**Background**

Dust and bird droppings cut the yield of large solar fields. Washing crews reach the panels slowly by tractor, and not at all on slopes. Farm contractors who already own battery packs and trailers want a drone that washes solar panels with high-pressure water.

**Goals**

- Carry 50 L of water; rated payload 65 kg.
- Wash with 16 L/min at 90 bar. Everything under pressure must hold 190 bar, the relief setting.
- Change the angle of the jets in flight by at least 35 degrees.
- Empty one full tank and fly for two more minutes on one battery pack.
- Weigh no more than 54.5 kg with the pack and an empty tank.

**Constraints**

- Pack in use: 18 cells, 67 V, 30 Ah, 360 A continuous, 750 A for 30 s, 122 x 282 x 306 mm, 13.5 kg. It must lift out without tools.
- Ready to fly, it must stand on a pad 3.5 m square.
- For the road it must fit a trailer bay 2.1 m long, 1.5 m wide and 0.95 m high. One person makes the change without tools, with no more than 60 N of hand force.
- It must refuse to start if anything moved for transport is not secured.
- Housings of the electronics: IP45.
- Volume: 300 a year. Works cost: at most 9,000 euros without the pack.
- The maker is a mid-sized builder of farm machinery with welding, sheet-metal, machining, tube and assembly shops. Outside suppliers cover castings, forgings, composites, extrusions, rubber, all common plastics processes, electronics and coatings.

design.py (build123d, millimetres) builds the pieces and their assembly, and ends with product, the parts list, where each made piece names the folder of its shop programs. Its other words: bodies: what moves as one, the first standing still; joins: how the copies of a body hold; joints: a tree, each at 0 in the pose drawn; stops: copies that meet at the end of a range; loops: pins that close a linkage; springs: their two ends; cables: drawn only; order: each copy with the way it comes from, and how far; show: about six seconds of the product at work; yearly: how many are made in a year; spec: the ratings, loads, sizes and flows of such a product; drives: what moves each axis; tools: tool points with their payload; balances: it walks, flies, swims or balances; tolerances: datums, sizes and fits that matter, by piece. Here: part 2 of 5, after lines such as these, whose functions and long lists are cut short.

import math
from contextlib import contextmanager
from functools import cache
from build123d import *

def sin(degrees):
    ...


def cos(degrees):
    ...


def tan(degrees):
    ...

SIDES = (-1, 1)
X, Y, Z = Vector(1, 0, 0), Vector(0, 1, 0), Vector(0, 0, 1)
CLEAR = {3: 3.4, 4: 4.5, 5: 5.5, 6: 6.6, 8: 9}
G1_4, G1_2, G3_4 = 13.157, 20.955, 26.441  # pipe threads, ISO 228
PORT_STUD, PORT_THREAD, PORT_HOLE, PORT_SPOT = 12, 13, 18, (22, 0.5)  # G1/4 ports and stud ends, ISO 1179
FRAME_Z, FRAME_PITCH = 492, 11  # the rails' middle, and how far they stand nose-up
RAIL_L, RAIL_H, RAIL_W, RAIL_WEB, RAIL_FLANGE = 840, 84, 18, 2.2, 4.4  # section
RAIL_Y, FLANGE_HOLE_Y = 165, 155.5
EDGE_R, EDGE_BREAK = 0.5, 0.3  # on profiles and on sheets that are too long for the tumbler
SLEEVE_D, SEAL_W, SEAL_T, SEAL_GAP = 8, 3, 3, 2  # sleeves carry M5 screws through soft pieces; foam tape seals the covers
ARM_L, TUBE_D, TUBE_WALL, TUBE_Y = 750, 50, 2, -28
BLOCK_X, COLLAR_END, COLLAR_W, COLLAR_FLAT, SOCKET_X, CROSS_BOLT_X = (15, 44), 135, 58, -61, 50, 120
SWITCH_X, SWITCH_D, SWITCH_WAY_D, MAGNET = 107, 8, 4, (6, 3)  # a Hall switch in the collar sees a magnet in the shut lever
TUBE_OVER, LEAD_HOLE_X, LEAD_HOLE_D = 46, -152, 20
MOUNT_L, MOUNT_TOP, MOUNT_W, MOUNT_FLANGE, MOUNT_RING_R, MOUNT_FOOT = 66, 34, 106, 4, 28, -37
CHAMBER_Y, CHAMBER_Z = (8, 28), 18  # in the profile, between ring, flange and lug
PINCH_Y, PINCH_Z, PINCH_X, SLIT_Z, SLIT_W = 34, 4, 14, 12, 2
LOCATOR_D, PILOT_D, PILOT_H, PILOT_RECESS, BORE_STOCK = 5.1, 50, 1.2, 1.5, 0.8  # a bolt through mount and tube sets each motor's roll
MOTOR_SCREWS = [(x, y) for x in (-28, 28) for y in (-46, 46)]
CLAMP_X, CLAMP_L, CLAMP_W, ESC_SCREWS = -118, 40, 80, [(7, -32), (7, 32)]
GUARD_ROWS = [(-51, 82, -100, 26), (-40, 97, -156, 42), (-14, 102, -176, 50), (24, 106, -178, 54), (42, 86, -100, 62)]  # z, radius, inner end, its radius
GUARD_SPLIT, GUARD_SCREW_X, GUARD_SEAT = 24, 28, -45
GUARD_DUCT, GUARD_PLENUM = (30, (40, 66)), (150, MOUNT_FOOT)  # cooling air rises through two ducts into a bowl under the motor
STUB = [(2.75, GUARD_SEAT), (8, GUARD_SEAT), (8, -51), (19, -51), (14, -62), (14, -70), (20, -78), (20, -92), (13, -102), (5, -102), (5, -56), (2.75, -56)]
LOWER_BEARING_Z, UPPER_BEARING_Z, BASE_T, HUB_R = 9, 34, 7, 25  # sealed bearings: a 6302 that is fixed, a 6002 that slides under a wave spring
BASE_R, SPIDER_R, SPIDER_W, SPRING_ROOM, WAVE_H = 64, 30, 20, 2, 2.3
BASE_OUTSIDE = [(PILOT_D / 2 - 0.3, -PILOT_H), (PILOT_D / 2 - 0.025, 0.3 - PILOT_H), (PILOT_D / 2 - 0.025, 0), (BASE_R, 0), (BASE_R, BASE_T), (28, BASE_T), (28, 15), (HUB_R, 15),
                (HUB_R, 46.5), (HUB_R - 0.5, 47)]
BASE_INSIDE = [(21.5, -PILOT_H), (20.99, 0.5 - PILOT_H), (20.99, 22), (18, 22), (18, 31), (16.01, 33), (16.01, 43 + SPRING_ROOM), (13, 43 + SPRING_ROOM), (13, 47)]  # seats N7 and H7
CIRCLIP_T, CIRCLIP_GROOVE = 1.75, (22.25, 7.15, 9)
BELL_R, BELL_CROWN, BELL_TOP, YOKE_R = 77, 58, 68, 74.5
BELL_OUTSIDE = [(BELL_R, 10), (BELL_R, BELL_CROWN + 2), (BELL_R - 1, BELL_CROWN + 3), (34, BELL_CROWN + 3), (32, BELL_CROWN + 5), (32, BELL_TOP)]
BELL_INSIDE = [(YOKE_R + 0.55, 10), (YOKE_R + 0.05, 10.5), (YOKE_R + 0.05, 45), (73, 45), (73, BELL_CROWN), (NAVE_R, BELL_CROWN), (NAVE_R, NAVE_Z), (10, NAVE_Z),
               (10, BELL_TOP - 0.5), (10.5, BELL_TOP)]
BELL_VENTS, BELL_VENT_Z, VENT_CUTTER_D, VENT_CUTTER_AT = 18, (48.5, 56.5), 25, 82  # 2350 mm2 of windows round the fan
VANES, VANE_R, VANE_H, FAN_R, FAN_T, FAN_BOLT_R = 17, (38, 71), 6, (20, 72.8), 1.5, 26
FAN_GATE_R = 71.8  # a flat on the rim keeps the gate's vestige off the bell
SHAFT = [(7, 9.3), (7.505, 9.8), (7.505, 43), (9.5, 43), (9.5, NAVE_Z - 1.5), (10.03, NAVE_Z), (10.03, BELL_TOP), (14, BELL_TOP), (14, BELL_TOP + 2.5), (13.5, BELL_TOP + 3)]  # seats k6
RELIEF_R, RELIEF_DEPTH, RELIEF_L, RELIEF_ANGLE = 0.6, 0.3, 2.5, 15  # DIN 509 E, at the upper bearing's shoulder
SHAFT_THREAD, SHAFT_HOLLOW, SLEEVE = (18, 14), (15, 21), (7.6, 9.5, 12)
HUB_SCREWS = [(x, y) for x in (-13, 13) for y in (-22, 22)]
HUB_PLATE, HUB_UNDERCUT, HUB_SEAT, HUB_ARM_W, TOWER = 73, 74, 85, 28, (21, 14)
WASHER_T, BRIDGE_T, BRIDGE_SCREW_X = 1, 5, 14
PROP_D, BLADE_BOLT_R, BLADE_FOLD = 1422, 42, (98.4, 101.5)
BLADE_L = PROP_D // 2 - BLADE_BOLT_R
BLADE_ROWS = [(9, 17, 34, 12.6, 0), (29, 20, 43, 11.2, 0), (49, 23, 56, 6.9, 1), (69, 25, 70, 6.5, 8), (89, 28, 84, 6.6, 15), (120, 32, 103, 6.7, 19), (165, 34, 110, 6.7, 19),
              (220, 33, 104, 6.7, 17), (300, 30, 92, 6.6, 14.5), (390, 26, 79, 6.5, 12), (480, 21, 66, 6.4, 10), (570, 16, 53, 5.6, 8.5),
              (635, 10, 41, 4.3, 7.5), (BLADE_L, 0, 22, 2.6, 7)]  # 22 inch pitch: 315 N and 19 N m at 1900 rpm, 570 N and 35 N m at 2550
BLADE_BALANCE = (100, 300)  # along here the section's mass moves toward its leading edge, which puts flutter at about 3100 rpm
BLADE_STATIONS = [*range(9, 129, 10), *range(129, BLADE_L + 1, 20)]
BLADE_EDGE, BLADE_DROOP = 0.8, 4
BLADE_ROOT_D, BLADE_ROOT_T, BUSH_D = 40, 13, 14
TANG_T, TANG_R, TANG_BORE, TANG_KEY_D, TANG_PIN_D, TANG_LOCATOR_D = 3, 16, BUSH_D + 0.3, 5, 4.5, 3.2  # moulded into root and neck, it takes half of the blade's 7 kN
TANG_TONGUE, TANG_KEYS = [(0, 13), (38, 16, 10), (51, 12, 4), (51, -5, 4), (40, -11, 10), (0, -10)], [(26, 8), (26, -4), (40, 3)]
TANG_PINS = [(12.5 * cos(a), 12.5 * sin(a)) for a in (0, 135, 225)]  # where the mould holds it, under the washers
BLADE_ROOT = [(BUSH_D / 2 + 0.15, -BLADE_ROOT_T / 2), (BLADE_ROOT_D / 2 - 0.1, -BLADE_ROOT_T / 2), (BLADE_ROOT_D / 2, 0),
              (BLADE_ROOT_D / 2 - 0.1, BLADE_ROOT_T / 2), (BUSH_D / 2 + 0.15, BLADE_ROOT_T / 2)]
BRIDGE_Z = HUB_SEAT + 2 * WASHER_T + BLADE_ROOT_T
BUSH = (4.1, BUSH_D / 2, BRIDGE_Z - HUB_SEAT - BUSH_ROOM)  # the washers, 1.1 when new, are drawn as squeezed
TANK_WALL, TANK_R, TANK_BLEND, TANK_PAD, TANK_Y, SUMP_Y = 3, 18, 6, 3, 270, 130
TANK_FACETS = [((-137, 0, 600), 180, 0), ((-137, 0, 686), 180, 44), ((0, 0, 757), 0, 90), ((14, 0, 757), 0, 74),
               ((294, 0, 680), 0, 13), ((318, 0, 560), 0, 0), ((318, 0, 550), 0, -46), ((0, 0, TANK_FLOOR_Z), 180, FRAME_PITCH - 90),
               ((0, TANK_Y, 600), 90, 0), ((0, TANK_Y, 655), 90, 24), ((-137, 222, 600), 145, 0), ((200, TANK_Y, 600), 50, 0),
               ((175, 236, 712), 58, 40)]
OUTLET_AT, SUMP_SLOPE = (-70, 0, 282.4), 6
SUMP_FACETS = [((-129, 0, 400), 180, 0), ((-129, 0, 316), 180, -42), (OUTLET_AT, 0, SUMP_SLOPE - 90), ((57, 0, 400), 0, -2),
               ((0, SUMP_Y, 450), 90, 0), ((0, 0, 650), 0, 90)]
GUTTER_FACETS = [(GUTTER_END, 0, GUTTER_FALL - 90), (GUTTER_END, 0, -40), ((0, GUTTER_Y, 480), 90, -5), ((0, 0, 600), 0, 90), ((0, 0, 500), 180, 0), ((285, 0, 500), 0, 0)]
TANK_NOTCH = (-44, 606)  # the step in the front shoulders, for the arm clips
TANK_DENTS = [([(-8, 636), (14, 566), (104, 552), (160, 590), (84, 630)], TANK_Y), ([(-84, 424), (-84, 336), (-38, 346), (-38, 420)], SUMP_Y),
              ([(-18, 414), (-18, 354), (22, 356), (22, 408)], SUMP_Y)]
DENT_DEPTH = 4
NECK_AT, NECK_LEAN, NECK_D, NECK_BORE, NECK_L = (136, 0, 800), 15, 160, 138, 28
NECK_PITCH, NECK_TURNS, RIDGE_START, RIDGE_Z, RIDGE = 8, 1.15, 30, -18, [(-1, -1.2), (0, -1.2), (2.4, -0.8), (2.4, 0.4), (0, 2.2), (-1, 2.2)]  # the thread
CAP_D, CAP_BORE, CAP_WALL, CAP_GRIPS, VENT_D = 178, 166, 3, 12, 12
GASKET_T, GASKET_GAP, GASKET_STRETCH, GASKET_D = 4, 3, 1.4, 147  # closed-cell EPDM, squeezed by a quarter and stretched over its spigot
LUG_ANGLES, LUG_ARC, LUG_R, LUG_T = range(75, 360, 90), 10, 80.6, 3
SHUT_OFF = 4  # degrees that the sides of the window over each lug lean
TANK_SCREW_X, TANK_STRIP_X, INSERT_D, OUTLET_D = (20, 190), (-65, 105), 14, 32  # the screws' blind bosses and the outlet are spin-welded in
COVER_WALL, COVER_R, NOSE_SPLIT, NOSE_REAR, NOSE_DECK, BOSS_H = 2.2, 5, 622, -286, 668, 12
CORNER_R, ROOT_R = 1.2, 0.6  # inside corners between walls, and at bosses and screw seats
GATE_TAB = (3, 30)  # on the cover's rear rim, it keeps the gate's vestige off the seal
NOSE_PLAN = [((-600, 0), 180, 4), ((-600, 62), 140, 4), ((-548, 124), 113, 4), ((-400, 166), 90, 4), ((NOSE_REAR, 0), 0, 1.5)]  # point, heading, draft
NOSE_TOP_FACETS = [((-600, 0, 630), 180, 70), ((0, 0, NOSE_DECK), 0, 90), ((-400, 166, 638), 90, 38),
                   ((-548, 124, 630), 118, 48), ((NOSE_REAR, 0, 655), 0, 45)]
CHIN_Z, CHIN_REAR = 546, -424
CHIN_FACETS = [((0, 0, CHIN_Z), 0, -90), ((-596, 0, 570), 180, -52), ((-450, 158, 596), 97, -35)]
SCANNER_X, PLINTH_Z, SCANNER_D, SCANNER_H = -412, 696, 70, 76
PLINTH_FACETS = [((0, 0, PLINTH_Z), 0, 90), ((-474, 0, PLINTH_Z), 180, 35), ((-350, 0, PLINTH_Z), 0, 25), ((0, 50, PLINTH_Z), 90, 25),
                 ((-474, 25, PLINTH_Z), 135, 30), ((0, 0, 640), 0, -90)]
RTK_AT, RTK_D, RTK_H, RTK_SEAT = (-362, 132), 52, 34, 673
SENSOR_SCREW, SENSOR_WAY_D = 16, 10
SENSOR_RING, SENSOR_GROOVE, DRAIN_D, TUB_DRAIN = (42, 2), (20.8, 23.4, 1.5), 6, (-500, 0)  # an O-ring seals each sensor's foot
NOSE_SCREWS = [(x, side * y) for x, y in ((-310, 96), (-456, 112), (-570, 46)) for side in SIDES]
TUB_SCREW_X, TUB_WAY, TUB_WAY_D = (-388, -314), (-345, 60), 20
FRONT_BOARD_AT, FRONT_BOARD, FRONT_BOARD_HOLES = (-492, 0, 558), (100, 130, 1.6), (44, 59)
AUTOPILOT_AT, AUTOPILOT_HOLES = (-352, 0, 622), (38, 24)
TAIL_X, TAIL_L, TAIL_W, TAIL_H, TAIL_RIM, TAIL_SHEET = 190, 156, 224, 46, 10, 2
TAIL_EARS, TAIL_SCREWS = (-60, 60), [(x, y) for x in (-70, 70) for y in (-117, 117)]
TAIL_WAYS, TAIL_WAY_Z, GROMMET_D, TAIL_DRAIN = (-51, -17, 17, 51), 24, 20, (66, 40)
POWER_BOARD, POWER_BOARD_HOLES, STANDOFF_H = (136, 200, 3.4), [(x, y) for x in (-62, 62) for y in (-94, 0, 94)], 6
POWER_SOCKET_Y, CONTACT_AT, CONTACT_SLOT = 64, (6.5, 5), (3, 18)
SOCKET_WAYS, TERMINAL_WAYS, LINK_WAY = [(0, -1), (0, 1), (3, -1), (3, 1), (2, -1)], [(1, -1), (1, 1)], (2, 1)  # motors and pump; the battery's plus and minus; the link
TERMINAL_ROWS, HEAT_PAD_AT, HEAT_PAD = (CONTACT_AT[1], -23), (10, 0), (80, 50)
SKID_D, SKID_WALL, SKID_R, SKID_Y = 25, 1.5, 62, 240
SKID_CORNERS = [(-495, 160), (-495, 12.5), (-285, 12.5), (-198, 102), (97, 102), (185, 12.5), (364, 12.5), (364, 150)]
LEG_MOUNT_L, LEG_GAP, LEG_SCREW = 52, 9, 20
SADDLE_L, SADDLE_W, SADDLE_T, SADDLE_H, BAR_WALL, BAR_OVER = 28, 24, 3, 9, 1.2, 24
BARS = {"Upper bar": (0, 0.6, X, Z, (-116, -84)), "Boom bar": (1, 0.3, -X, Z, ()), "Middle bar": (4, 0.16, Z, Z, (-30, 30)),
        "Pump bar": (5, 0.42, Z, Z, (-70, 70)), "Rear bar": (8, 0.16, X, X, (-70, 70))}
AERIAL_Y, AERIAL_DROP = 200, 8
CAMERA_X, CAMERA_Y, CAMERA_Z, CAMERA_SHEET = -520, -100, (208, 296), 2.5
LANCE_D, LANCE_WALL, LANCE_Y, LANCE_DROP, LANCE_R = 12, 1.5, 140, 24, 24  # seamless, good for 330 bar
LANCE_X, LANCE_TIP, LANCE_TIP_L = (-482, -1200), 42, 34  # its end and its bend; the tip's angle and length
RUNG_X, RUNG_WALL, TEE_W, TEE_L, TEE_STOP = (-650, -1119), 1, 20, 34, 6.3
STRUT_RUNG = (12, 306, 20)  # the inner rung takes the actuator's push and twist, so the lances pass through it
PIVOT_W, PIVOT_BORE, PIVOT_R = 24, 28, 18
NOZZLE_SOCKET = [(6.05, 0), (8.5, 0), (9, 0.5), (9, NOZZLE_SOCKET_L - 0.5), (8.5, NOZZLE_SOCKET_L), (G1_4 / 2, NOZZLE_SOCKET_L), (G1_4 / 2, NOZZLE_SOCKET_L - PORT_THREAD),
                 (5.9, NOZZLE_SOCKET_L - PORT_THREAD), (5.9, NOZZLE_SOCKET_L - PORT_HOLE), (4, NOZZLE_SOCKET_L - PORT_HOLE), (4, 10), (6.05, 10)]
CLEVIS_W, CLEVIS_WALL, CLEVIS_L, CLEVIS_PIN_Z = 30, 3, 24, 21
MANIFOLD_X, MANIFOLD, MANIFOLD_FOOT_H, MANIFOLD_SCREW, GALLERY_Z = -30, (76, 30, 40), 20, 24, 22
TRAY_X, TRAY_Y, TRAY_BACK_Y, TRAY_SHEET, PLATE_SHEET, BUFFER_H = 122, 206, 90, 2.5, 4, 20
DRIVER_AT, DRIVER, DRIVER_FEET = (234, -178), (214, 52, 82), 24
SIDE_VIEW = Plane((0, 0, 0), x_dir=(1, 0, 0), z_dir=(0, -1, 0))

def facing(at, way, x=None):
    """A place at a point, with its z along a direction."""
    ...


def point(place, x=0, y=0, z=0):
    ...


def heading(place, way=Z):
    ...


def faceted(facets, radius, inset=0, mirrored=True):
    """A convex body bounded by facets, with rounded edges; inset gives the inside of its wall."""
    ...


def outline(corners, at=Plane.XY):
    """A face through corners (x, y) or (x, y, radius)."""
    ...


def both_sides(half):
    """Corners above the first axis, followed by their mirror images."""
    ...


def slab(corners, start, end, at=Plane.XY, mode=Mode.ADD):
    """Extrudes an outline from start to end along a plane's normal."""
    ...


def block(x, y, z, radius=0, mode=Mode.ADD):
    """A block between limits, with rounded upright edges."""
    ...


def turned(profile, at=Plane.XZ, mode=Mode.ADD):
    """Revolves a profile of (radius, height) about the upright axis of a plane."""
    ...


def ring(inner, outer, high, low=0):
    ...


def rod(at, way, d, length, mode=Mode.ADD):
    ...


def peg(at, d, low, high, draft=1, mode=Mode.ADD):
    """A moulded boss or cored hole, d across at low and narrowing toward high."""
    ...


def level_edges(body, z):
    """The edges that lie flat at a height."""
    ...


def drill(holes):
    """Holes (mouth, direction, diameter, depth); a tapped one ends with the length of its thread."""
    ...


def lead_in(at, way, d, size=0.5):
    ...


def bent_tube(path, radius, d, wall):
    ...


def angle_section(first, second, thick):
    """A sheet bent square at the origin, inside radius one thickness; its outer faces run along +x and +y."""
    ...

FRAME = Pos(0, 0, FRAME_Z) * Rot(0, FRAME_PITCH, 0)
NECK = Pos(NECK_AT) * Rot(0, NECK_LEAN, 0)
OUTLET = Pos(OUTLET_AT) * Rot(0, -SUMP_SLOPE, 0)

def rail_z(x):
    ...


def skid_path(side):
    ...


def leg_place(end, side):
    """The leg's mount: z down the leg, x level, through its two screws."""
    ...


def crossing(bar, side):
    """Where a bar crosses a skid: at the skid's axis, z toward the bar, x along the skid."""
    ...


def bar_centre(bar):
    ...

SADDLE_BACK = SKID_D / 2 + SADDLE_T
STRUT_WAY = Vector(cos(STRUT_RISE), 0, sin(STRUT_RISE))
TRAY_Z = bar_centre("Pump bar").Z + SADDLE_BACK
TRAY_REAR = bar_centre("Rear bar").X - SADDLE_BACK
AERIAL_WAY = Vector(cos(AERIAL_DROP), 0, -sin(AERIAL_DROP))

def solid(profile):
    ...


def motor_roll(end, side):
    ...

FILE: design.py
@cache
def make_arm_tube(end, side):
    """Each corner has its own, because the holes at the motor's end are drilled at its roll."""
    up = Z.rotate(Axis.X, motor_roll(end, side))
    with BuildPart() as tube:
        rod((SOCKET_X, 0, 0), X, TUBE_D, ARM_L + TUBE_OVER - SOCKET_X)
        drill([((SOCKET_X, 0, 0), X, TUBE_D - 2 * TUBE_WALL, ARM_L), ((CROSS_BOLT_X, 0, TUBE_D), -Z, CLEAR[5], 2 * TUBE_D), ((SWITCH_X, 0, 0), Y * (-end * side), SWITCH_WAY_D, TUBE_D),
               ((ARM_L + LEAD_HOLE_X, 0, 0), up, LEAD_HOLE_D, TUBE_D), (X * ARM_L + up * TUBE_D, -up, LOCATOR_D, 2 * TUBE_D)])
    return tube.part


# ---------------------------------------------------------------- Motor pod


def clamp_chamber(roof):
    with BuildSketch(mode=Mode.PRIVATE) as chamber:
        with Locations((CHAMBER_Y[0], CHAMBER_Z)):
            Rectangle(CHAMBER_Y[1] - CHAMBER_Y[0], roof - CHAMBER_Z, align=(Align.MIN, Align.MIN))
        Circle(MOUNT_RING_R, mode=Mode.SUBTRACT)
        fillet(chamber.vertices(), 1.5)
    return chamber.sketch


def clamp_section(width, foot):
    """A ring under a flange; the motor's also has a rib below."""
    low = MOUNT_TOP - MOUNT_FLANGE
    with BuildSketch(Plane.YZ, mode=Mode.PRIVATE) as section:
        Circle(MOUNT_RING_R)
        lug = [(PINCH_Y + 5.5, PINCH_Z, 1), (PINCH_Y + 5.5, low), (width / 2, low)]
        add(outline([(-width / 2, MOUNT_TOP), (-width / 2, low), (-24, low, 4), (-19, 18), (0, 0), (20, PINCH_Z), *lug, (width / 2, MOUNT_TOP)]))
        if foot:
            add(outline([(-9, -20), (-6, foot, 1), (6, foot, 1), (9, -20)]))
        Circle((TUBE_D - BORE_STOCK) / 2, mode=Mode.SUBTRACT)
        add(clamp_chamber(low), mode=Mode.SUBTRACT)
    return section.sketch


def pinch_holes(xs):
    return [((x, PINCH_Y, PINCH_Z), Z, CLEAR[5], 8) for x in xs] + [((x, PINCH_Y, MOUNT_TOP), -Z, 5, 26, 24) for x in xs]


MOUNT_HOLES = (pinch_holes((-PINCH_X, PINCH_X)) + [((x, y, MOUNT_TOP), -Z, CLEAR[5], 7) for x, y in MOTOR_SCREWS]
               + [((k * GUARD_SCREW_X, 0, MOUNT_FOOT), Z, 5, 18, 14) for k in SIDES]
               + [((0, 0, MOUNT_FOOT), Z, LOCATOR_D, 18), ((0, 0, MOUNT_TOP), -Z, 5, 14.5, 11.5)])
CLAMP_BORE = TUBE_D + 0.04
CLAMP_HOLES = pinch_holes((-6,)) + [((x, y, MOUNT_TOP), -Z, 4, 13, 9) for x, y in ESC_SCREWS]


def tube_clamp(width, foot, length, holes):
    with BuildPart() as clamp:
        extrude(clamp_section(width, foot), amount=length / 2, both=True)
        rod((-length / 2, 0, 0), X, CLAMP_BORE, length, Mode.SUBTRACT)
        lead_in((-length / 2, 0, 0), X, CLAMP_BORE, 0.8)
        if foot:
            rod((0, 0, MOUNT_TOP), -Z, PILOT_D, PILOT_RECESS, Mode.SUBTRACT)
        drill(holes)
        block((-length, length), (0, width), (SLIT_Z - SLIT_W / 2, SLIT_Z + SLIT_W / 2), mode=Mode.SUBTRACT)
    return clamp.part


@cache
def make_motor_mount():
    return tube_clamp(MOUNT_W, MOUNT_FOOT, MOUNT_L, MOUNT_HOLES)


@cache
def make_controller_clamp():
    return tube_clamp(CLAMP_W, 0, CLAMP_L, CLAMP_HOLES)


FAN_BOLTS = [(k * FAN_BOLT_R, 0) for k in SIDES]
BELL_HOLES = [((x, y, BELL_TOP), -Z, 5, 16, 12) for x, y in HUB_SCREWS] + [((x, y, BELL_TOP), -Z, 3, 14, 11.5) for x, y in FAN_BOLTS]


def base_spider():
    """Four arms to the screws; the cooling air comes in between them."""
    with BuildSketch(mode=Mode.PRIVATE) as spider:
        Circle(SPIDER_R)
        for x, y in MOTOR_SCREWS[:2]:
            SlotCenterPoint((0, 0), (x, y), SPIDER_W)
        fillet([v for v in spider.vertices() if abs(math.hypot(v.X, v.Y) - SPIDER_R) < 0.01 and abs(v.Y) > 1], 6.5)
    return spider.sketch


@cache
def make_motor_base():
    with BuildPart() as base:
        turned(BASE_OUTSIDE + BASE_INSIDE[::-1])
        turned(ring(10, CIRCLIP_GROOVE[0], CIRCLIP_GROOVE[2], CIRCLIP_GROOVE[1]), mode=Mode.SUBTRACT)
        extrude(base_spider(), amount=BASE_R, both=True, mode=Mode.INTERSECT)
        drill([((x, y, 0), Z, 5, BASE_T, BASE_T) for x, y in MOTOR_SCREWS])
    return base.part


@cache
def make_motor_bell():
    with BuildPart() as bell:
        turned(BELL_OUTSIDE + BELL_INSIDE[::-1])
        drill(BELL_HOLES)
        with BuildSketch(Plane.XY.offset(BELL_VENT_Z[0])):
            with PolarLocations(VENT_CUTTER_AT, BELL_VENTS):
                Circle(VENT_CUTTER_D / 2)
        extrude(amount=BELL_VENT_Z[1] - BELL_VENT_Z[0], mode=Mode.SUBTRACT)
    return bell.part


@cache
def make_motor_fan():
    """Its back lies on z = 0, against the bell's crown; radial vanes blow either way round."""
    with BuildPart() as fan:
        turned(ring(*FAN_R, FAN_T))
        with BuildSketch(Plane.XY.offset(FAN_T)):
            with PolarLocations(sum(VANE_R) / 2, VANES):
                Rectangle(VANE_R[1] - VANE_R[0], FAN_T)
        extrude(amount=VANE_H, taper=1)
        fillet(level_edges(fan, FAN_T).filter_by(GeomType.LINE), FAN_T / 2)
        split(bisect_by=Plane.YZ.offset(-FAN_GATE_R))
        drill([((*at, 0), Z, CLEAR[3], FAN_T) for at in FAN_BOLTS])
    return fan.part


def shaft_relief():
    """From the seat down a ramp, and round into the shoulder."""
    seat, shoulder = SHAFT[2]
    floor, start = seat - RELIEF_DEPTH, shoulder - RELIEF_L
    return [(seat, start), (floor, start + RELIEF_DEPTH / tan(RELIEF_ANGLE)), (floor, shoulder, RELIEF_R)]


@cache
def make_motor_shaft():
    with BuildPart() as shaft:
        turned(solid(SHAFT[:2] + shaft_relief() + SHAFT[3:]))
        drill([((0, 0, SHAFT[0][1]), Z, 6, *SHAFT_THREAD), ((0, 0, SHAFT[-1][1]), -Z, *SHAFT_HOLLOW)])
    return shaft.part


@cache
def make_bearing_sleeve():
    with BuildPart() as sleeve:
        turned(ring(*SLEEVE))
    return sleeve.part


@cache
def make_blade_bush():
    with BuildPart() as bush:
        turned(ring(*BUSH))
    return bush.part


HUB_END = BLADE_BOLT_R + HUB_ARM_W / 2
HUB_PLAN = both_sides([(HUB_END, HUB_ARM_W / 2, 13.9), (25, HUB_ARM_W / 2, 6.5), (17, 29, 8), (-17, 29, 8), (-25, HUB_ARM_W / 2, 6.5), (-HUB_END, HUB_ARM_W / 2, 13.9)])
HUB_TOWER = both_sides([(k * TOWER[0], TOWER[1], 2) for k in SIDES])
HUB_FOOT, HUB_BORE, HUB_RECESS, BRIDGE_THREAD = 33, 14, (28.1, 3.5), (16, 12)


@cache
def make_blade_hub():
    with BuildPart() as hub:
        slab(HUB_PLAN, BELL_TOP, HUB_PLATE)
        with BuildSketch(Plane.XY.offset(HUB_PLATE)):
            SlotOverall(2 * HUB_END, HUB_ARM_W)
        extrude(amount=HUB_SEAT - HUB_PLATE)
        slab(HUB_TOWER, HUB_SEAT, BRIDGE_Z)
        for k in SIDES:
            block(sorted((k * HUB_FOOT, k * 70)), (-20, 20), (BELL_TOP, HUB_UNDERCUT), mode=Mode.SUBTRACT)
        drill([((0, 0, BELL_TOP), Z, *HUB_RECESS), ((0, 0, BELL_TOP), Z, HUB_BORE, 40)] + [((x, y, BELL_TOP), Z, CLEAR[5], 6) for x, y in HUB_SCREWS])
        drill([((k * BLADE_BOLT_R, 0, HUB_SEAT), -Z, 8, 12, 12) for k in SIDES] + [((k * BRIDGE_SCREW_X, 0, BRIDGE_Z), -Z, 5, *BRIDGE_THREAD) for k in SIDES])
        lead_in((0, 0, BELL_TOP), Z, HUB_RECESS[0])
    return hub.part


@cache
def make_blade_bridge():
    with BuildPart() as bridge:
        slab(both_sides([(HUB_END + 1, 15, 14.9), (32, 15, 12), (20, 10, 14), (-20, 10, 14), (-32, 15, 12), (-HUB_END - 1, 15, 14.9)]), 0, BRIDGE_T)
        drill([((k * BLADE_BOLT_R, 0, 0), Z, 8.4, BRIDGE_T) for k in SIDES] + [((k * BRIDGE_SCREW_X, 0, 0), Z, CLEAR[5], BRIDGE_T) for k in SIDES])
    return bridge.part


@cache
def make_nozzle_stub():
    with BuildPart() as stub:
        turned(STUB)
    return stub.part


def egg(z, radius, end, small):
    """Two circles on the x axis and their tangents."""
    centre = end + small
    lean = math.degrees(math.asin((radius - small) / -centre))
    a, b = (-radius * sin(lean), radius * cos(lean)), (centre - small * sin(lean), small * cos(lean))
    with BuildSketch(Plane.XY.offset(z), mode=Mode.PRIVATE) as face:
        with BuildLine():
            ThreePointArc((a[0], -a[1]), (radius, 0), a)
            Line(a, b)
            ThreePointArc(b, (end, 0), (b[0], -b[1]))
            Line((b[0], -b[1]), (a[0], -a[1]))
        make_face()
    return face.sketch


def guard_body():
    with BuildPart(mode=Mode.PRIVATE) as body:
        loft([egg(*row) for row in GUARD_ROWS], ruled=True)
    return body.part


def guard_room():
    """The drafted pockets for tube, clamps, motor, controller and air, open upward."""
    pockets = [((-230, -40), 25.5, -26, 6), ((CLAMP_X - 22, -40), 29.5, -30, 3), ((CLAMP_X - 23, -40), 41, -4, 3), ((CLAMP_X + 6, -40), 40, -30, 8),
               ((-230, -50), 42.5, MOUNT_TOP - 1, 3)]
    half, (inner, outer) = GUARD_DUCT
    with BuildPart(mode=Mode.PRIVATE) as room:
        for (x0, x1), y, floor, radius in pockets:
            plan = lambda z, out: outline(both_sides([(x1 + out, y + out, radius + out), (x0 - out, y + out, radius + out)]), Plane.XY.offset(z))
            loft([plan(floor, 0), plan(60, (60 - floor) * tan(1))], ruled=True)
        peg((0, 0), GUARD_PLENUM[0], 60, GUARD_PLENUM[1], 2)
        peg((0, 0), 12, MOUNT_FOOT + 1, MOUNT_FOOT - 6, 2)  # for the head of the mount's bolt
        for k in SIDES:
            duct = lambda z, out: outline([(x, k * y, 10 + out) for x, y in ((half + out, inner - out), (half + out, outer + out), (-half - out, outer + out), (-half - out, inner - out))], Plane.XY.offset(z))
            loft([duct(-60, 0), duct(60, 120 * tan(1))], ruled=True)
            peg((k * GUARD_SCREW_X, 0), SLEEVE_D + 0.5, MOUNT_FOOT + 1, GUARD_SEAT, 1)
    return room.part


def guard_wells():
    with BuildPart(mode=Mode.PRIVATE) as wells:
        for k in SIDES:
            peg((k * GUARD_SCREW_X, 0), 17, GUARD_ROWS[0][0], GUARD_SEAT, 2)
    return wells.part


@cache
def make_pod_guard():
    with BuildPart() as guard:
        add(guard_body())
        add([guard_room(), guard_wells()], mode=Mode.SUBTRACT)
    return guard.part


def blade_row(x):
    """Leading edge, chord, thickness and angle at x, on smooth curves through the rows."""
    k = min(sum(row[0] <= x for row in BLADE_ROWS), len(BLADE_ROWS) - 1) - 1
    a, b = BLADE_ROWS[k], BLADE_ROWS[k + 1]
    before, after = BLADE_ROWS[max(k - 1, 0)], BLADE_ROWS[min(k + 2, len(BLADE_ROWS) - 1)]
    step = b[0] - a[0]
    t = (x - a[0]) / step
    return [(1 + 2 * t) * (1 - t) ** 2 * a[i] + t * t * (3 - 2 * t) * b[i] + t * (1 - t) ** 2 * step * (b[i] - before[i]) / (b[0] - before[0])
            + t * t * (t - 1) * step * (after[i] - a[i]) / (after[0] - a[0]) for i in (1, 2, 3, 4)]


def aerofoil(x, face):
    """The upper (1) or lower (-1) face across the blade, from the leading edge; sheared to its angle, so that both draw from the mould."""
    lead, chord, thick, angle = blade_row(x)
    camber, droop = 0.04 * chord * min(angle / 7, 1), BLADE_DROOP * (x / BLADE_L) ** 2
    taper = 1.75 - 0.75 * cos(180 * min(max((x - BLADE_BALANCE[0]) / (BLADE_BALANCE[1] - BLADE_BALANCE[0]), 0), 1))
    form = lambda f: math.sqrt(f) * (1 - f) ** taper
    half = lambda f: BLADE_EDGE / 2 + (thick - BLADE_EDGE) / 2 * form(f) / form(1 / (1 + 2 * taper))
    return [(x, lead - f * chord, (lead - f * chord) * tan(angle) + 4 * camber * f * (1 - f) + face * half(f) - droop) for f in (0, 0.03, 0.1, 0.2, 0.35, 0.55, 0.78, 1)]


def tang_face():
    with BuildSketch(mode=Mode.PRIVATE) as face:
        Circle(TANG_R)
        add(outline(TANG_TONGUE))
        fillet(face.vertices().filter_by(lambda v: abs(math.hypot(v.X, v.Y) - TANG_R) < 0.01 and v.X > 0 and abs(v.Y) > 1), 10)
        with Locations(*TANG_KEYS):
            Circle(TANG_KEY_D / 2, mode=Mode.SUBTRACT)
    return face.sketch


@cache
def make_blade_tang():
    with BuildPart() as tang:
        extrude(tang_face(), amount=TANG_T / 2, both=True)
        drill([((0, 0, TANG_T / 2), -Z, TANG_BORE, TANG_T), ((*TANG_PINS[0], TANG_T / 2), -Z, TANG_LOCATOR_D, TANG_T)])
    return tang.part


def tang_pins(face):
    with BuildPart(mode=Mode.PRIVATE) as pins:
        for at in TANG_PINS:
            peg(at, TANG_PIN_D, face * BLADE_ROOT_T, face * TANG_T / 2)
    return pins.part


@cache
def make_blade_ccw():
    with BuildPart() as blade:  # PPS-GF40, stiff when wet
        for x in BLADE_STATIONS:
            with BuildSketch(Plane.YZ.offset(x)):
                with BuildLine():
                    upper, lower = [Spline(*[p[1:] for p in aerofoil(x, face)]) for face in (1, -1)]
                    Line(upper @ 0, lower @ 0)
                    Line(upper @ 1, lower @ 1)
                make_face()
        loft()
        turned(BLADE_ROOT)
        extrude(tang_face(), amount=TANG_T / 2, both=True, mode=Mode.SUBTRACT)
        add([tang_pins(face) for face in SIDES], mode=Mode.SUBTRACT)
    return blade.part


@cache
def make_blade_cw():
    with BuildPart() as blade:
        add(mirror(make_blade_ccw(), Plane.XZ, mode=Mode.PRIVATE))
    return blade.part


# ---------------------------------------------------------------- Tank


def dent(corners, wall, inset):
    """A shallow panel in the tank's side, with sloping edges."""
    facets = [((0, wall - DENT_DEPTH, 0), -90, 0), ((0, wall + 40, 0), 90, 0)]
    for (x, z), (u, w) in zip(corners, corners[1:] + corners[:1]):
        normal = (Vector(w - z, 0, x - u).normalized() * sin(25) - Y * cos(25))
        facets.append(((x, wall, z), math.degrees(math.atan2(normal.Y, normal.X)), math.degrees(math.asin(normal.Z))))
    return faceted(facets, 4, -inset, mirrored=False)


@cache
def tank_body(inset=0):
    """The tank as its mould gives it, with the mouth still shut."""
    notch = [((TANK_NOTCH[0], 0, TANK_NOTCH[1]), 0, 8), ((0, 0, TANK_NOTCH[1]), 0, 90), ((-300, 0, 0), 180, 0), ((0, 0, 400), 0, -90), ((0, 400, 0), 90, 0)]
    neck, start = NECK_D / 2 - inset, NECK * Rot(0, 0, RIDGE_START)
    with BuildPart(mode=Mode.PRIVATE) as tank:
        add(faceted(TANK_FACETS, TANK_R, inset))
        add(faceted(notch, 12, -inset), mode=Mode.SUBTRACT)
        fillet(tank.edges(Select.NEW), TANK_BLEND + 1 - inset)
        add(faceted(SUMP_FACETS, TANK_R, inset))
        fillet(tank.edges(Select.NEW), TANK_BLEND + inset)
        add(faceted(GUTTER_FACETS, TANK_R, inset))
        fillet(tank.edges(Select.NEW), TANK_BLEND + inset)
        turned([(0, -inset), (neck, -inset, TANK_BLEND - inset), (neck, -NECK_L, 10 + inset), (neck + 7, -NECK_L - 24, 10 - inset), (neck + 7, -100), (0, -100)],
               Plane(start * Rot(90, 0, 0)))
        fillet(tank.edges(Select.NEW), TANK_BLEND + inset)
        for corners, wall in TANK_DENTS:
            panel = dent(corners, wall, inset)
            add([panel, mirror(panel, Plane.XZ, mode=Mode.PRIVATE)], mode=Mode.SUBTRACT)
        if not inset:
            add(start * neck_thread())
    return tank.part


def neck_thread():
    with BuildPart(mode=Mode.PRIVATE) as ridge:
        with BuildLine():
            Helix(NECK_PITCH, NECK_PITCH * NECK_TURNS, NECK_D / 2, (0, 0, RIDGE_Z))
        sweep(outline([(NECK_D / 2 + r, RIDGE_Z + z) for r, z in RIDGE], Plane.XZ), is_frenet=True)
    return ridge.part


TANK_SEATS = [FRAME * Pos(x, side * FLANGE_HOLE_Y, RAIL_H / 2 + TANK_PAD) for x in TANK_SCREW_X for side in SIDES]
TANK_HOLES = [(seat.position, heading(seat), INSERT_D, 9) for seat in TANK_SEATS] + [(OUTLET_AT, heading(OUTLET), OUTLET_D, 14)]


@cache
def make_tank():
    with BuildPart() as tank:
        add(tank_body())
        add(tank_body(TANK_WALL), mode=Mode.SUBTRACT)
        drill([(NECK_AT, heading(NECK, -Z), NECK_BORE, 2 * TANK_WALL)] + TANK_HOLES)
    return tank.part


CAP_TOP, CAP_RIM, SPIGOT_R = GASKET_GAP + CAP_WALL, -22, NECK_BORE / 2 - 0.5
LUG_TOPS = {a: RIDGE_Z + RIDGE[1][1] + NECK_PITCH * (a - RIDGE_START - LUG_ARC / 2) / 360 for a in LUG_ANGLES}


def sector(angle, profile):
    """A profile swept over the width of a lug."""
    revolve(outline(profile, Plane(Rot(0, 0, angle - LUG_ARC / 2) * Rot(90, 0, 0))), Axis.Z, LUG_ARC)


def lug_window(top):
    """It widens upward from the top of a lug that lies on +x."""
    with BuildPart(mode=Mode.PRIVATE) as window:
        turned([(LUG_R, top), (CAP_BORE / 2 + 0.4, top), (CAP_BORE / 2 + 0.7, CAP_TOP), (LUG_R - (CAP_TOP - top) * tan(SHUT_OFF), CAP_TOP)])
        for k in SIDES:
            outward = Vector(0, k * cos(SHUT_OFF), -sin(SHUT_OFF)).rotate(Axis.Z, k * LUG_ARC / 2)
            split(bisect_by=Plane((0, 0, top), z_dir=outward), keep=Keep.BOTTOM)
    return window.part


def cap_body():
    """The cap's outside, with the windows through which the mould forms its lugs."""
    r = CAP_BORE / 2 + CAP_WALL
    with BuildPart(mode=Mode.PRIVATE) as body:
        turned([(0, CAP_RIM), (r + 0.6, CAP_RIM), (r, CAP_TOP, 2), (0, CAP_TOP)])
        for a in range(0, 360, 360 // CAP_GRIPS):  # grip ribs, which run over the rim on to the top
            plan = lambda z, less: outline(both_sides([(CAP_D / 2 - less, 1.8 - less / 2), (r - 22 + less, 1.8 - less / 2)]), Plane(Rot(0, 0, a) * Pos(0, 0, z)))
            loft([plan(CAP_RIM, 0), plan(CAP_TOP + 6, 0.8)], ruled=True)
        add([Rot(0, 0, a) * lug_window(top) for a, top in LUG_TOPS.items()], mode=Mode.SUBTRACT)
    return body.part


@cache
def make_filler_cap():
    with BuildPart() as cap:
        add(cap_body())
        turned([(0, CAP_RIM), (CAP_BORE / 2 + 0.3, CAP_RIM), (CAP_BORE / 2, GASKET_GAP), (0, GASKET_GAP)], mode=Mode.SUBTRACT)
        turned([(SPIGOT_R - 2, GASKET_GAP), (SPIGOT_R - 1.8, -3), (SPIGOT_R - 0.5, -3), (SPIGOT_R, -0.5), (SPIGOT_R, GASKET_GAP)])  # spigot for the gasket
        for a, top in LUG_TOPS.items():
            sector(a, ring(LUG_R, CAP_BORE / 2 + 1, top, top - LUG_T))
        rod((0, 0, 0), Z, VENT_D, CAP_TOP, Mode.SUBTRACT)
    return cap.part


GASKET_R = (SPIGOT_R - GASKET_STRETCH, GASKET_D / 2)


@cache
def make_cap_gasket():
    with BuildPart() as gasket:
        turned(ring(*GASKET_R, GASKET_T))
    return gasket.part


# ---------------------------------------------------------------- Nose and tail covers


@cache
def nose_dome(inset=0):
    """The upper cover's outside, or the room inside it."""
    walls = [((*at, NOSE_SPLIT), turn, draft) for at, turn, draft in NOSE_PLAN]
    with BuildPart(mode=Mode.PRIVATE) as dome:
        add(faceted(walls + NOSE_TOP_FACETS + [((0, 0, NOSE_SPLIT - 20), 0, -90)], COVER_R, inset))
        add(faceted(PLINTH_FACETS, COVER_R, inset))
        fillet(dome.edges(Select.NEW), CORNER_R + inset)
        for side in SIDES:
            peg((RTK_AT[0], side * RTK_AT[1]), RTK_D + 8 - 2 * inset, NOSE_SPLIT + 5, RTK_SEAT - inset, 3)
            fillet(dome.edges(Select.NEW), CORNER_R + inset)
        if inset:
            fillet(level_edges(dome, RTK_SEAT - inset), CORNER_R)
        for at in NOSE_SCREWS:  # screw wells
            peg(at, 12 + 2 * inset, NOSE_DECK + 5, NOSE_SPLIT + COVER_WALL - 2 * inset, 1.5, Mode.SUBTRACT)
            if inset:
                fillet(dome.edges(Select.NEW), CORNER_R)
        if not inset:
            fillet(level_edges(dome, NOSE_SPLIT + COVER_WALL), ROOT_R)
            block((NOSE_REAR - 2, NOSE_REAR + GATE_TAB[0]), (-GATE_TAB[1] / 2, GATE_TAB[1] / 2), (NOSE_SPLIT, NOSE_SPLIT + COVER_WALL), 1)
        split(bisect_by=Plane.XY.offset(NOSE_SPLIT - inset / 2))
    return dome.part


TUB_RIM = NOSE_SPLIT - SEAL_GAP  # the cover stands on the bosses

NOSE_SENSORS = [(SCANNER_X, 0, PLINTH_Z)] + [(RTK_AT[0], side * RTK_AT[1], RTK_SEAT) for side in SIDES]


@cache
def make_nose_cover():
    with BuildPart() as cover:
        add(nose_dome())
        add(nose_dome(COVER_WALL), mode=Mode.SUBTRACT)
        drill([((*at, NOSE_SPLIT), Z, 3.9, COVER_WALL) for at in NOSE_SCREWS])
        drill([((x + k * SENSOR_SCREW, y, z), -Z, CLEAR[3] if k else SENSOR_WAY_D, COVER_WALL) for x, y, z in NOSE_SENSORS for k in (-1, 0, 1)])
    return cover.part


@cache
def nose_chin(inset=0):
    """The lower cover's outside, or the room inside it."""
    walls = [((*at, NOSE_SPLIT), turn, -draft) for at, turn, draft in NOSE_PLAN]
    frame = [((0, 0, FRAME_Z + RAIL_H / 2 / cos(FRAME_PITCH)), 0, 90 - FRAME_PITCH), ((CHIN_REAR, 0, NOSE_SPLIT), 180, 2), ((0, 0, 400), 0, -90),
             ((-200, 0, 0), 0, 0), ((0, 300, 0), 90, 0)]
    with BuildPart(mode=Mode.PRIVATE) as chin:
        add(faceted(walls + CHIN_FACETS + [((0, 0, NOSE_SPLIT + 20), 0, 90)], COVER_R, inset))
        add(faceted(frame, 3, -inset), mode=Mode.SUBTRACT)
        fillet(chin.edges(Select.NEW), CORNER_R + COVER_WALL - inset)
        for at in NOSE_SCREWS:  # hollow towers under the screws
            peg(at, 10.6 + 2 * inset, CHIN_Z - 5, NOSE_SPLIT - BOSS_H - COVER_WALL + inset, 1, Mode.SUBTRACT)
            if inset:
                fillet(chin.edges(Select.NEW), CORNER_R)
        if not inset:
            fillet(level_edges(chin, NOSE_SPLIT - BOSS_H - COVER_WALL).filter_by(GeomType.CIRCLE), CORNER_R)
        split(bisect_by=Plane.XY.offset(TUB_RIM + inset / 2), keep=Keep.BOTTOM)
    return chin.part


def four(at, half):
    return [(at[0] + j * half[0], at[1] + k * half[1]) for j in SIDES for k in SIDES]


TUB_SEATS = [FRAME * Pos(x, side * FLANGE_HOLE_Y, RAIL_H / 2 + COVER_WALL) for x in TUB_SCREW_X for side in SIDES]
TUB_BOSSES = [(at, NOSE_SPLIT - BOSS_H, NOSE_SPLIT, 2.8) for at in NOSE_SCREWS]
TUB_BOSSES += [(at, CHIN_Z + COVER_WALL, FRONT_BOARD_AT[2], 2.3) for at in four(FRONT_BOARD_AT, FRONT_BOARD_HOLES)]
TUB_BOSSES += [(at, rail_z(at[0]) + (RAIL_H / 2 + COVER_WALL) / cos(FRAME_PITCH), AUTOPILOT_AT[2], 2.3) for at in four(AUTOPILOT_AT, AUTOPILOT_HOLES)]


@cache
def make_nose_tub():
    with BuildPart() as tub:
        add(nose_chin())
        add(nose_chin(COVER_WALL), mode=Mode.SUBTRACT)
        for at, floor, top, pilot in TUB_BOSSES:
            peg(at, pilot + 3.6, floor - 1, top, 0.6)
            fillet(tub.edges(Select.NEW), ROOT_R)
            peg(at, pilot, top, floor + 0.5, 0.5, Mode.SUBTRACT)
        drill([(point(seat) + Z * 2, -Z, 5.2, 8) for seat in TUB_SEATS] + [((TUB_WAY[0], k * TUB_WAY[1], NOSE_SPLIT), -Z, TUB_WAY_D, 30) for k in SIDES])
        drill([((*TUB_DRAIN, CHIN_Z), Z, DRAIN_D, COVER_WALL)])
    return tub.part


def tail_dome(inset=0):
    facets = [((TAIL_L / 2, 0, 0), 0, 2), ((-TAIL_L / 2, 0, 0), 180, 2), ((0, TAIL_W / 2, 0), 90, 2), ((0, 0, TAIL_H), 0, 90), ((0, 0, -30), 0, -90)]
    with BuildPart(mode=Mode.PRIVATE) as dome:
        add(faceted(facets, 8, inset))
        split(bisect_by=Plane.XY.offset(-inset))
        if not inset:
            block((-TAIL_L / 2 - 3, TAIL_L / 2 + 3), (-TAIL_W / 2 - TAIL_RIM, TAIL_W / 2 + TAIL_RIM), (0, COVER_WALL), 6)
    return dome.part


SLOT_RISE = TAIL_WAY_Z - SEAL_GAP
TAIL_GROMMETS = {(way, side): facing((x, side * (TAIL_W / 2 - SLOT_RISE * tan(2)), SLOT_RISE), (0, side * cos(2), sin(2)), X * -side) for side in SIDES for way, x in enumerate(TAIL_WAYS)}


def arch(r, low):
    """A slot that is round about the origin and opens downward, with draft."""
    foot, crown = r + low * tan(1), r - r * tan(1)
    return [(-foot, -low), (foot, -low), (crown, r, crown - 0.05), (-crown, r, crown - 0.05)]


@cache
def make_tail_cover():
    """It lifts off its grommets, and the cables stay plugged."""
    with BuildPart() as cover:
        add(tail_dome())
        add(tail_dome(COVER_WALL), mode=Mode.SUBTRACT)
        drill([((*at, 0), Z, CLEAR[3], COVER_WALL) for at in TAIL_SCREWS])
        for x in TAIL_WAYS:
            slab([(x + c[0], SLOT_RISE + c[1], *c[2:]) for c in arch(GROMMET_D / 2, SLOT_RISE + 1)], -TAIL_W, TAIL_W, SIDE_VIEW, Mode.SUBTRACT)
    return cover.part


@cache
def make_tail_plate():
    """Its top lies under the rails; through a pad it takes the power board's heat."""
    with BuildPart() as plate:
        x, y, ear = TAIL_L / 2 + 3, TAIL_W / 2 + TAIL_RIM + 2, TAIL_EARS[1] - 14
        slab(both_sides([(x, RAIL_Y, 5), (ear, RAIL_Y, 5), (ear - 10, y, 8), (10 - ear, y, 8), (-ear, RAIL_Y, 5), (-x, RAIL_Y, 5)]), -TAIL_SHEET, 0)
        drill([((x, side * FLANGE_HOLE_Y, 0), -Z, CLEAR[4], TAIL_SHEET) for x in TAIL_EARS for side in SIDES])
        drill([((*at, 0), -Z, 4.2, TAIL_SHEET) for at in TAIL_SCREWS + POWER_BOARD_HOLES] + [((*TAIL_DRAIN, 0), -Z, DRAIN_D, TAIL_SHEET)])
    return plate.part


def circuit_board(size, holes, slots=()):
    with BuildPart() as board:
        block((-size[0] / 2, size[0] / 2), (-size[1] / 2, size[1] / 2), (0, size[2]))
        drill([((*at, 0), Z, 3.2, size[2]) for at in holes])
        for at in slots:
            with BuildSketch(Plane.XY, mode=Mode.PRIVATE) as slot:
                with Locations(at):
                    SlotOverall(*CONTACT_SLOT[::-1], rotation=90)
            extrude(slot.sketch, amount=size[2], mode=Mode.SUBTRACT)
    return board.part


@cache
def make_power_board():
    rows = [(*way, CONTACT_AT[1]) for way in SOCKET_WAYS] + [(*way, row) for way in TERMINAL_WAYS for row in TERMINAL_ROWS]
    return circuit_board(POWER_BOARD, POWER_BOARD_HOLES, [(TAIL_WAYS[way] + k * CONTACT_AT[0], side * (POWER_SOCKET_Y + row)) for way, side, row in rows for k in SIDES])


@cache
def make_front_board():
    return circuit_board(FRONT_BOARD, four((0, 0), FRONT_BOARD_HOLES))


# ---------------------------------------------------------------- Landing gear


def skid_holes(side):
    places = [crossing(bar, side) for bar in BARS]
    holes = [(point(at, 0, 0, SKID_D / 2), heading(at, -Z), CLEAR[6], SKID_D + 3) for at in places]
    top = SKID_CORNERS[3][1] + SKID_D / 2
    return holes + [((MANIFOLD_X + k * MANIFOLD_SCREW, -SKID_Y, top), -Z, CLEAR[5], SKID_D + 3) for k in SIDES if side < 0]


def skid(side):
    with BuildPart() as tube:
        bent_tube(skid_path(side), SKID_R, SKID_D, SKID_WALL)
        drill([(Vector(at) - way, way, d, depth) for at, way, d, depth in skid_holes(side)])
    return tube.part


@cache
def make_left_skid():
    return skid(-1)


@cache
def make_right_skid():
    return skid(1)


LEG_PINCH_Y, LEG_PINCH_Z, LEG_LUG_W, LEG_BORE = 19, 38, 9, SKID_D + 0.04


def leg_mount_section():
    with BuildSketch(mode=Mode.PRIVATE) as section:
        Circle(SKID_D / 2 + 3)
        SlotOverall(2 * LEG_SCREW + 13, 21)
        with Locations((0, LEG_PINCH_Y - 2)):
            RectangleRounded(2 * LEG_LUG_W, 15, 2)
        Circle(SKID_D / 2 - SKID_WALL, mode=Mode.SUBTRACT)
    return section.sketch


def leg_up(end):
    """Upright, as the leg's mount sees it."""
    return heading(leg_place(end, 1).inverse())


def leg_mount_holes(end):
    holes = [((k * LEG_SCREW, 0, 0), -leg_up(end), 5, 15, 11) for k in SIDES]
    return holes + [((LEG_LUG_W, LEG_PINCH_Y, LEG_PINCH_Z), -X, CLEAR[5], LEG_LUG_W), ((-LEG_LUG_W, LEG_PINCH_Y, LEG_PINCH_Z), X, 5, LEG_LUG_W + 5, LEG_LUG_W + 2)]


def leg_mount(end):
    with BuildPart() as mount:
        extrude(leg_mount_section(), amount=LEG_MOUNT_L, both=True)
        split(bisect_by=Plane((0, 0, 0), z_dir=-leg_up(end)))
        rod((0, 0, LEG_GAP), Z, LEG_BORE, LEG_MOUNT_L, Mode.SUBTRACT)  # the leg stands on its shoulder
        lead_in((0, 0, LEG_MOUNT_L), -Z, LEG_BORE)
        drill(leg_mount_holes(end))
        block((-SLIT_W / 2, SLIT_W / 2), (0, 30), (-LEG_MOUNT_L, LEG_MOUNT_L), mode=Mode.SUBTRACT)
    return mount.part


@cache
def make_front_leg_mount():
    return leg_mount(-1)


@cache
def make_rear_leg_mount():
    return leg_mount(1)


def saddle_section(thick, back=0):
    """The tube lies above z = 0; the back lies on it, or below."""
    with BuildSketch(Plane.YZ, mode=Mode.PRIVATE) as section:
        add(outline([(-SADDLE_W / 2, -back, 1.5), (SADDLE_W / 2, -back, 1.5), (SADDLE_W / 2, thick + SADDLE_H - SADDLE_T), (-SADDLE_W / 2, thick + SADDLE_H - SADDLE_T)]))
        with Locations((0, thick + SKID_D / 2)):
            Circle(SKID_D / 2, mode=Mode.SUBTRACT)
    return section.sketch


SADDLE_HOLES, CROSS_HOLES = [((0, 0, 0), Z, CLEAR[6], SADDLE_H)], [((0, 0, -SADDLE_H), Z, CLEAR[6], 2 * SADDLE_H)]
FOOT_HOLES = [((k * MANIFOLD_SCREW, 0, 0), Z, CLEAR[5], MANIFOLD_FOOT_H + 4) for k in SIDES]


@cache
def make_tube_saddle():
    with BuildPart() as saddle:
        extrude(saddle_section(SADDLE_T), amount=SADDLE_L / 2, both=True)
        drill(SADDLE_HOLES)
    return saddle.part


@cache
def make_cross_saddle():
    """It lies between a skid and a bar that cross square."""
    with BuildPart() as saddle:
        extrude(saddle_section(SADDLE_T, SADDLE_H), amount=SADDLE_W / 2, both=True)
        rod((0, -SADDLE_W, -SADDLE_BACK), Y, SKID_D, 2 * SADDLE_W, Mode.SUBTRACT)
        drill(CROSS_HOLES)
    return saddle.part


@cache
def make_manifold_foot():
    with BuildPart() as foot:
        extrude(saddle_section(MANIFOLD_FOOT_H), amount=MANIFOLD[0] / 2, both=True)
        drill(FOOT_HOLES)
    return foot.part


def bar_half(bar):
    return round(crossing(bar, 1).position.Y + BAR_OVER)


def bar_holes(bar):
    across = [(crossing(bar, side).position.Y, heading(crossing(bar, side)), 6) for side in SIDES] + [(y, BARS[bar][3], 6) for y in BARS[bar][4]]
    across += [(0, STRUT_WAY, 6)] * (bar == "Upper bar") + [(side * AERIAL_Y, AERIAL_WAY, 6) for side in SIDES if bar == "Pump bar"]
    return [(Y * y - way * SKID_D / 2, way, CLEAR[size], SKID_D + 3) for y, way, size in across]


def straight_tube(d, wall, half, holes=()):
    with BuildPart() as tube:
        rod((0, -half, 0), Y, d, 2 * half)
        drill([((0, -half, 0), Y, d - 2 * wall, 2 * half), *holes])
    return tube.part


def crossbar(bar):
    return straight_tube(SKID_D, BAR_WALL, bar_half(bar), bar_holes(bar))


@cache
def make_upper_bar():
    return crossbar("Upper bar")


@cache
def make_boom_bar():
    return crossbar("Boom bar")


@cache
def make_middle_bar():
    return crossbar("Middle bar")


@cache
def make_pump_bar():
    return crossbar("Pump bar")


@cache
def make_rear_bar():
    return crossbar("Rear bar")


CAMERA_BRACKET = facing((CAMERA_X, CAMERA_Y, bar_centre("Upper bar").Z - SADDLE_BACK), Y, X)  # x along its arm, y down its face
CAMERA_ARM = bar_centre("Upper bar").X - CAMERA_X
CAMERA_DROP, CAMERA_BRACKET_W, CAMERA_SCREWS = 62, 56, [(y, z) for y in (22, 50) for z in (-18, 18)]


@cache
def make_camera_bracket():
    with BuildPart() as bracket:
        slab(angle_section(CAMERA_ARM + 14, CAMERA_DROP, CAMERA_SHEET), -CAMERA_BRACKET_W / 2, CAMERA_BRACKET_W / 2)
        drill([((CAMERA_ARM, 0, y - CAMERA_Y), Y, CLEAR[6], CAMERA_SHEET) for y in BARS["Upper bar"][4]])
        drill([((0, y, z), X, CLEAR[3], CAMERA_SHEET) for y, z in CAMERA_SCREWS] + [((0, 36, 0), X, 14, CAMERA_SHEET)])
    return bracket.part


# ---------------------------------------------------------------- Boom

TIP_WAY = Vector(-cos(LANCE_TIP), 0, -sin(LANCE_TIP))
LANCE_PATH = [X * LANCE_X[0], X * LANCE_X[1], X * LANCE_X[1] + TIP_WAY * LANCE_TIP_L]
RUNG_HALF = LANCE_Y - TEE_STOP
RUNG_HOLES = [((-STRUT_RUNG[0] / 2, side * LANCE_Y, 0), X, LANCE_D + 0.1, STRUT_RUNG[0] + 5) for side in SIDES]
RUNG_HOLES += [((0, side * STRUT_RUNG[1] / 2, 0), Y * -side, 5, 13, 9) for side in SIDES] + [((0, 0, STRUT_RUNG[2] / 2), -Z, CLEAR[6], STRUT_RUNG[2] + 3)]
TEE_END, TEE_SCREW = 11, 16
TEE_HOLES = [((-TEE_W / 2, 0, 0), X, LANCE_D + 0.1, TEE_W + 5), ((0, TEE_L - TEE_END, 0), -Y, LANCE_D + 0.1, TEE_L - TEE_END - 1.5)]
TEE_HOLES += [((0, y, TEE_W / 2), -Z, 5, 10, 6) for y in (0, TEE_SCREW)]
SPACER_Y = (LANCE_Y + PIVOT_W / 2 + 0.3, SKID_Y - SADDLE_L / 2 - 0.2)
SPACER = (30, 2, (SPACER_Y[1] - SPACER_Y[0]) / 2)
PIVOT_LOW = -LANCE_DROP - 12
PIVOT_OUTLINE = [(-PIVOT_R, PIVOT_LOW, 3), (PIVOT_R, PIVOT_LOW, 3), (PIVOT_R, PIVOT_R, PIVOT_R - 0.1), (-PIVOT_R, PIVOT_R, PIVOT_R - 0.1)]
PIVOT_HOLES = [((-PIVOT_R, -LANCE_DROP, 0), X, LANCE_D + 0.1, 2 * PIVOT_R + 5)] + [((k * 9, PIVOT_LOW, 0), Y, 5, 12, 8) for k in SIDES]


@cache
def make_lance():
    with BuildPart() as lance:
        bent_tube(LANCE_PATH, LANCE_R, LANCE_D, LANCE_WALL)
    return lance.part


@cache
def make_nozzle_socket():
    with BuildPart() as socket:
        turned(NOZZLE_SOCKET)
    return socket.part


@cache
def make_inner_rung():
    with BuildPart() as rung:
        Box(*STRUT_RUNG)
        fillet(rung.edges().filter_by(Axis.Y), EDGE_R)
        drill(RUNG_HOLES)
    return rung.part


@cache
def make_outer_rung():
    return straight_tube(LANCE_D, RUNG_WALL, RUNG_HALF)


@cache
def make_boom_tee():
    with BuildPart() as tee:
        block((-TEE_W / 2, TEE_W / 2), (-TEE_END, TEE_L - TEE_END), (-TEE_W / 2, TEE_W / 2))
        drill(TEE_HOLES)
    return tee.part


@cache
def make_pivot_block():
    with BuildPart() as pivot:
        slab(PIVOT_OUTLINE, -PIVOT_W / 2, PIVOT_W / 2)
        drill([((0, 0, -PIVOT_W / 2), Z, PIVOT_BORE, PIVOT_W)] + PIVOT_HOLES)
        lead_in((0, 0, PIVOT_W / 2), -Z, PIVOT_BORE)
    return pivot.part


@cache
def make_boom_spacer():
    return straight_tube(*SPACER)


CLEVIS_HOLES = [((0, 0, 0), Z, CLEAR[6], 7), ((0, -CLEVIS_W / 2, CLEVIS_PIN_Z), Y, 6.2, CLEVIS_W + 3)]


def clevis_section():
    w, t = CLEVIS_W / 2, CLEVIS_WALL
    return outline([(-w, 0), (w, 0), (w, CLEVIS_W), (w - t, CLEVIS_W), (w - t, t), (t - w, t), (t - w, CLEVIS_W), (-w, CLEVIS_W)], Plane.YZ)


@cache
def make_strut_clevis():
    with BuildPart() as clevis:
        extrude(clevis_section(), amount=CLEVIS_L / 2, both=True)
        drill(CLEVIS_HOLES)
    return clevis.part


# inlet on top, one outlet in front and one on the inner side, all G1/4
MANIFOLD_PORTS = [((0, 0, MANIFOLD[2]), -Z), ((-MANIFOLD[0] / 2, 0, GALLERY_Z), X), ((-14, MANIFOLD[1] / 2, GALLERY_Z), -Y)]
MANIFOLD_HOLES = [((-MANIFOLD[0] / 2, 0, GALLERY_Z), X, 8, MANIFOLD[0] / 2)] + [((k * MANIFOLD_SCREW, 0, 0), Z, 5, 12, 8.5) for k in SIDES]


@cache
def make_manifold():
    with BuildPart() as manifold:
        block((-MANIFOLD[0] / 2, MANIFOLD[0] / 2), (-MANIFOLD[1] / 2, MANIFOLD[1] / 2), (0, MANIFOLD[2]))
        drill(MANIFOLD_HOLES + [(at, way, *PORT_SPOT) for at, way in MANIFOLD_PORTS])
        drill([(Vector(at) + way * PORT_SPOT[1], way, G1_4, PORT_HOLE, PORT_THREAD) for at, way in MANIFOLD_PORTS])
    return manifold.part


# ---------------------------------------------------------------- Pump unit

TRAY = facing((TRAY_REAR, 0, TRAY_Z), Y, -X)  # x forward along its floor, y up its back, z across
TRAY_L, TRAY_BACK = TRAY_REAR - TRAY_X, bar_centre("Rear bar").Z - TRAY_Z + 14
CLINCH_D, TRAY_RELIEF, TRAY_R = 8.7, 8, 6
DRIVER_SCREWS = four(DRIVER_AT, (DRIVER[0] / 2 - 12, 14))
TRAY_WINDOWS = [((170, 346), (10, 186))]  # the floor is whole under the buffers
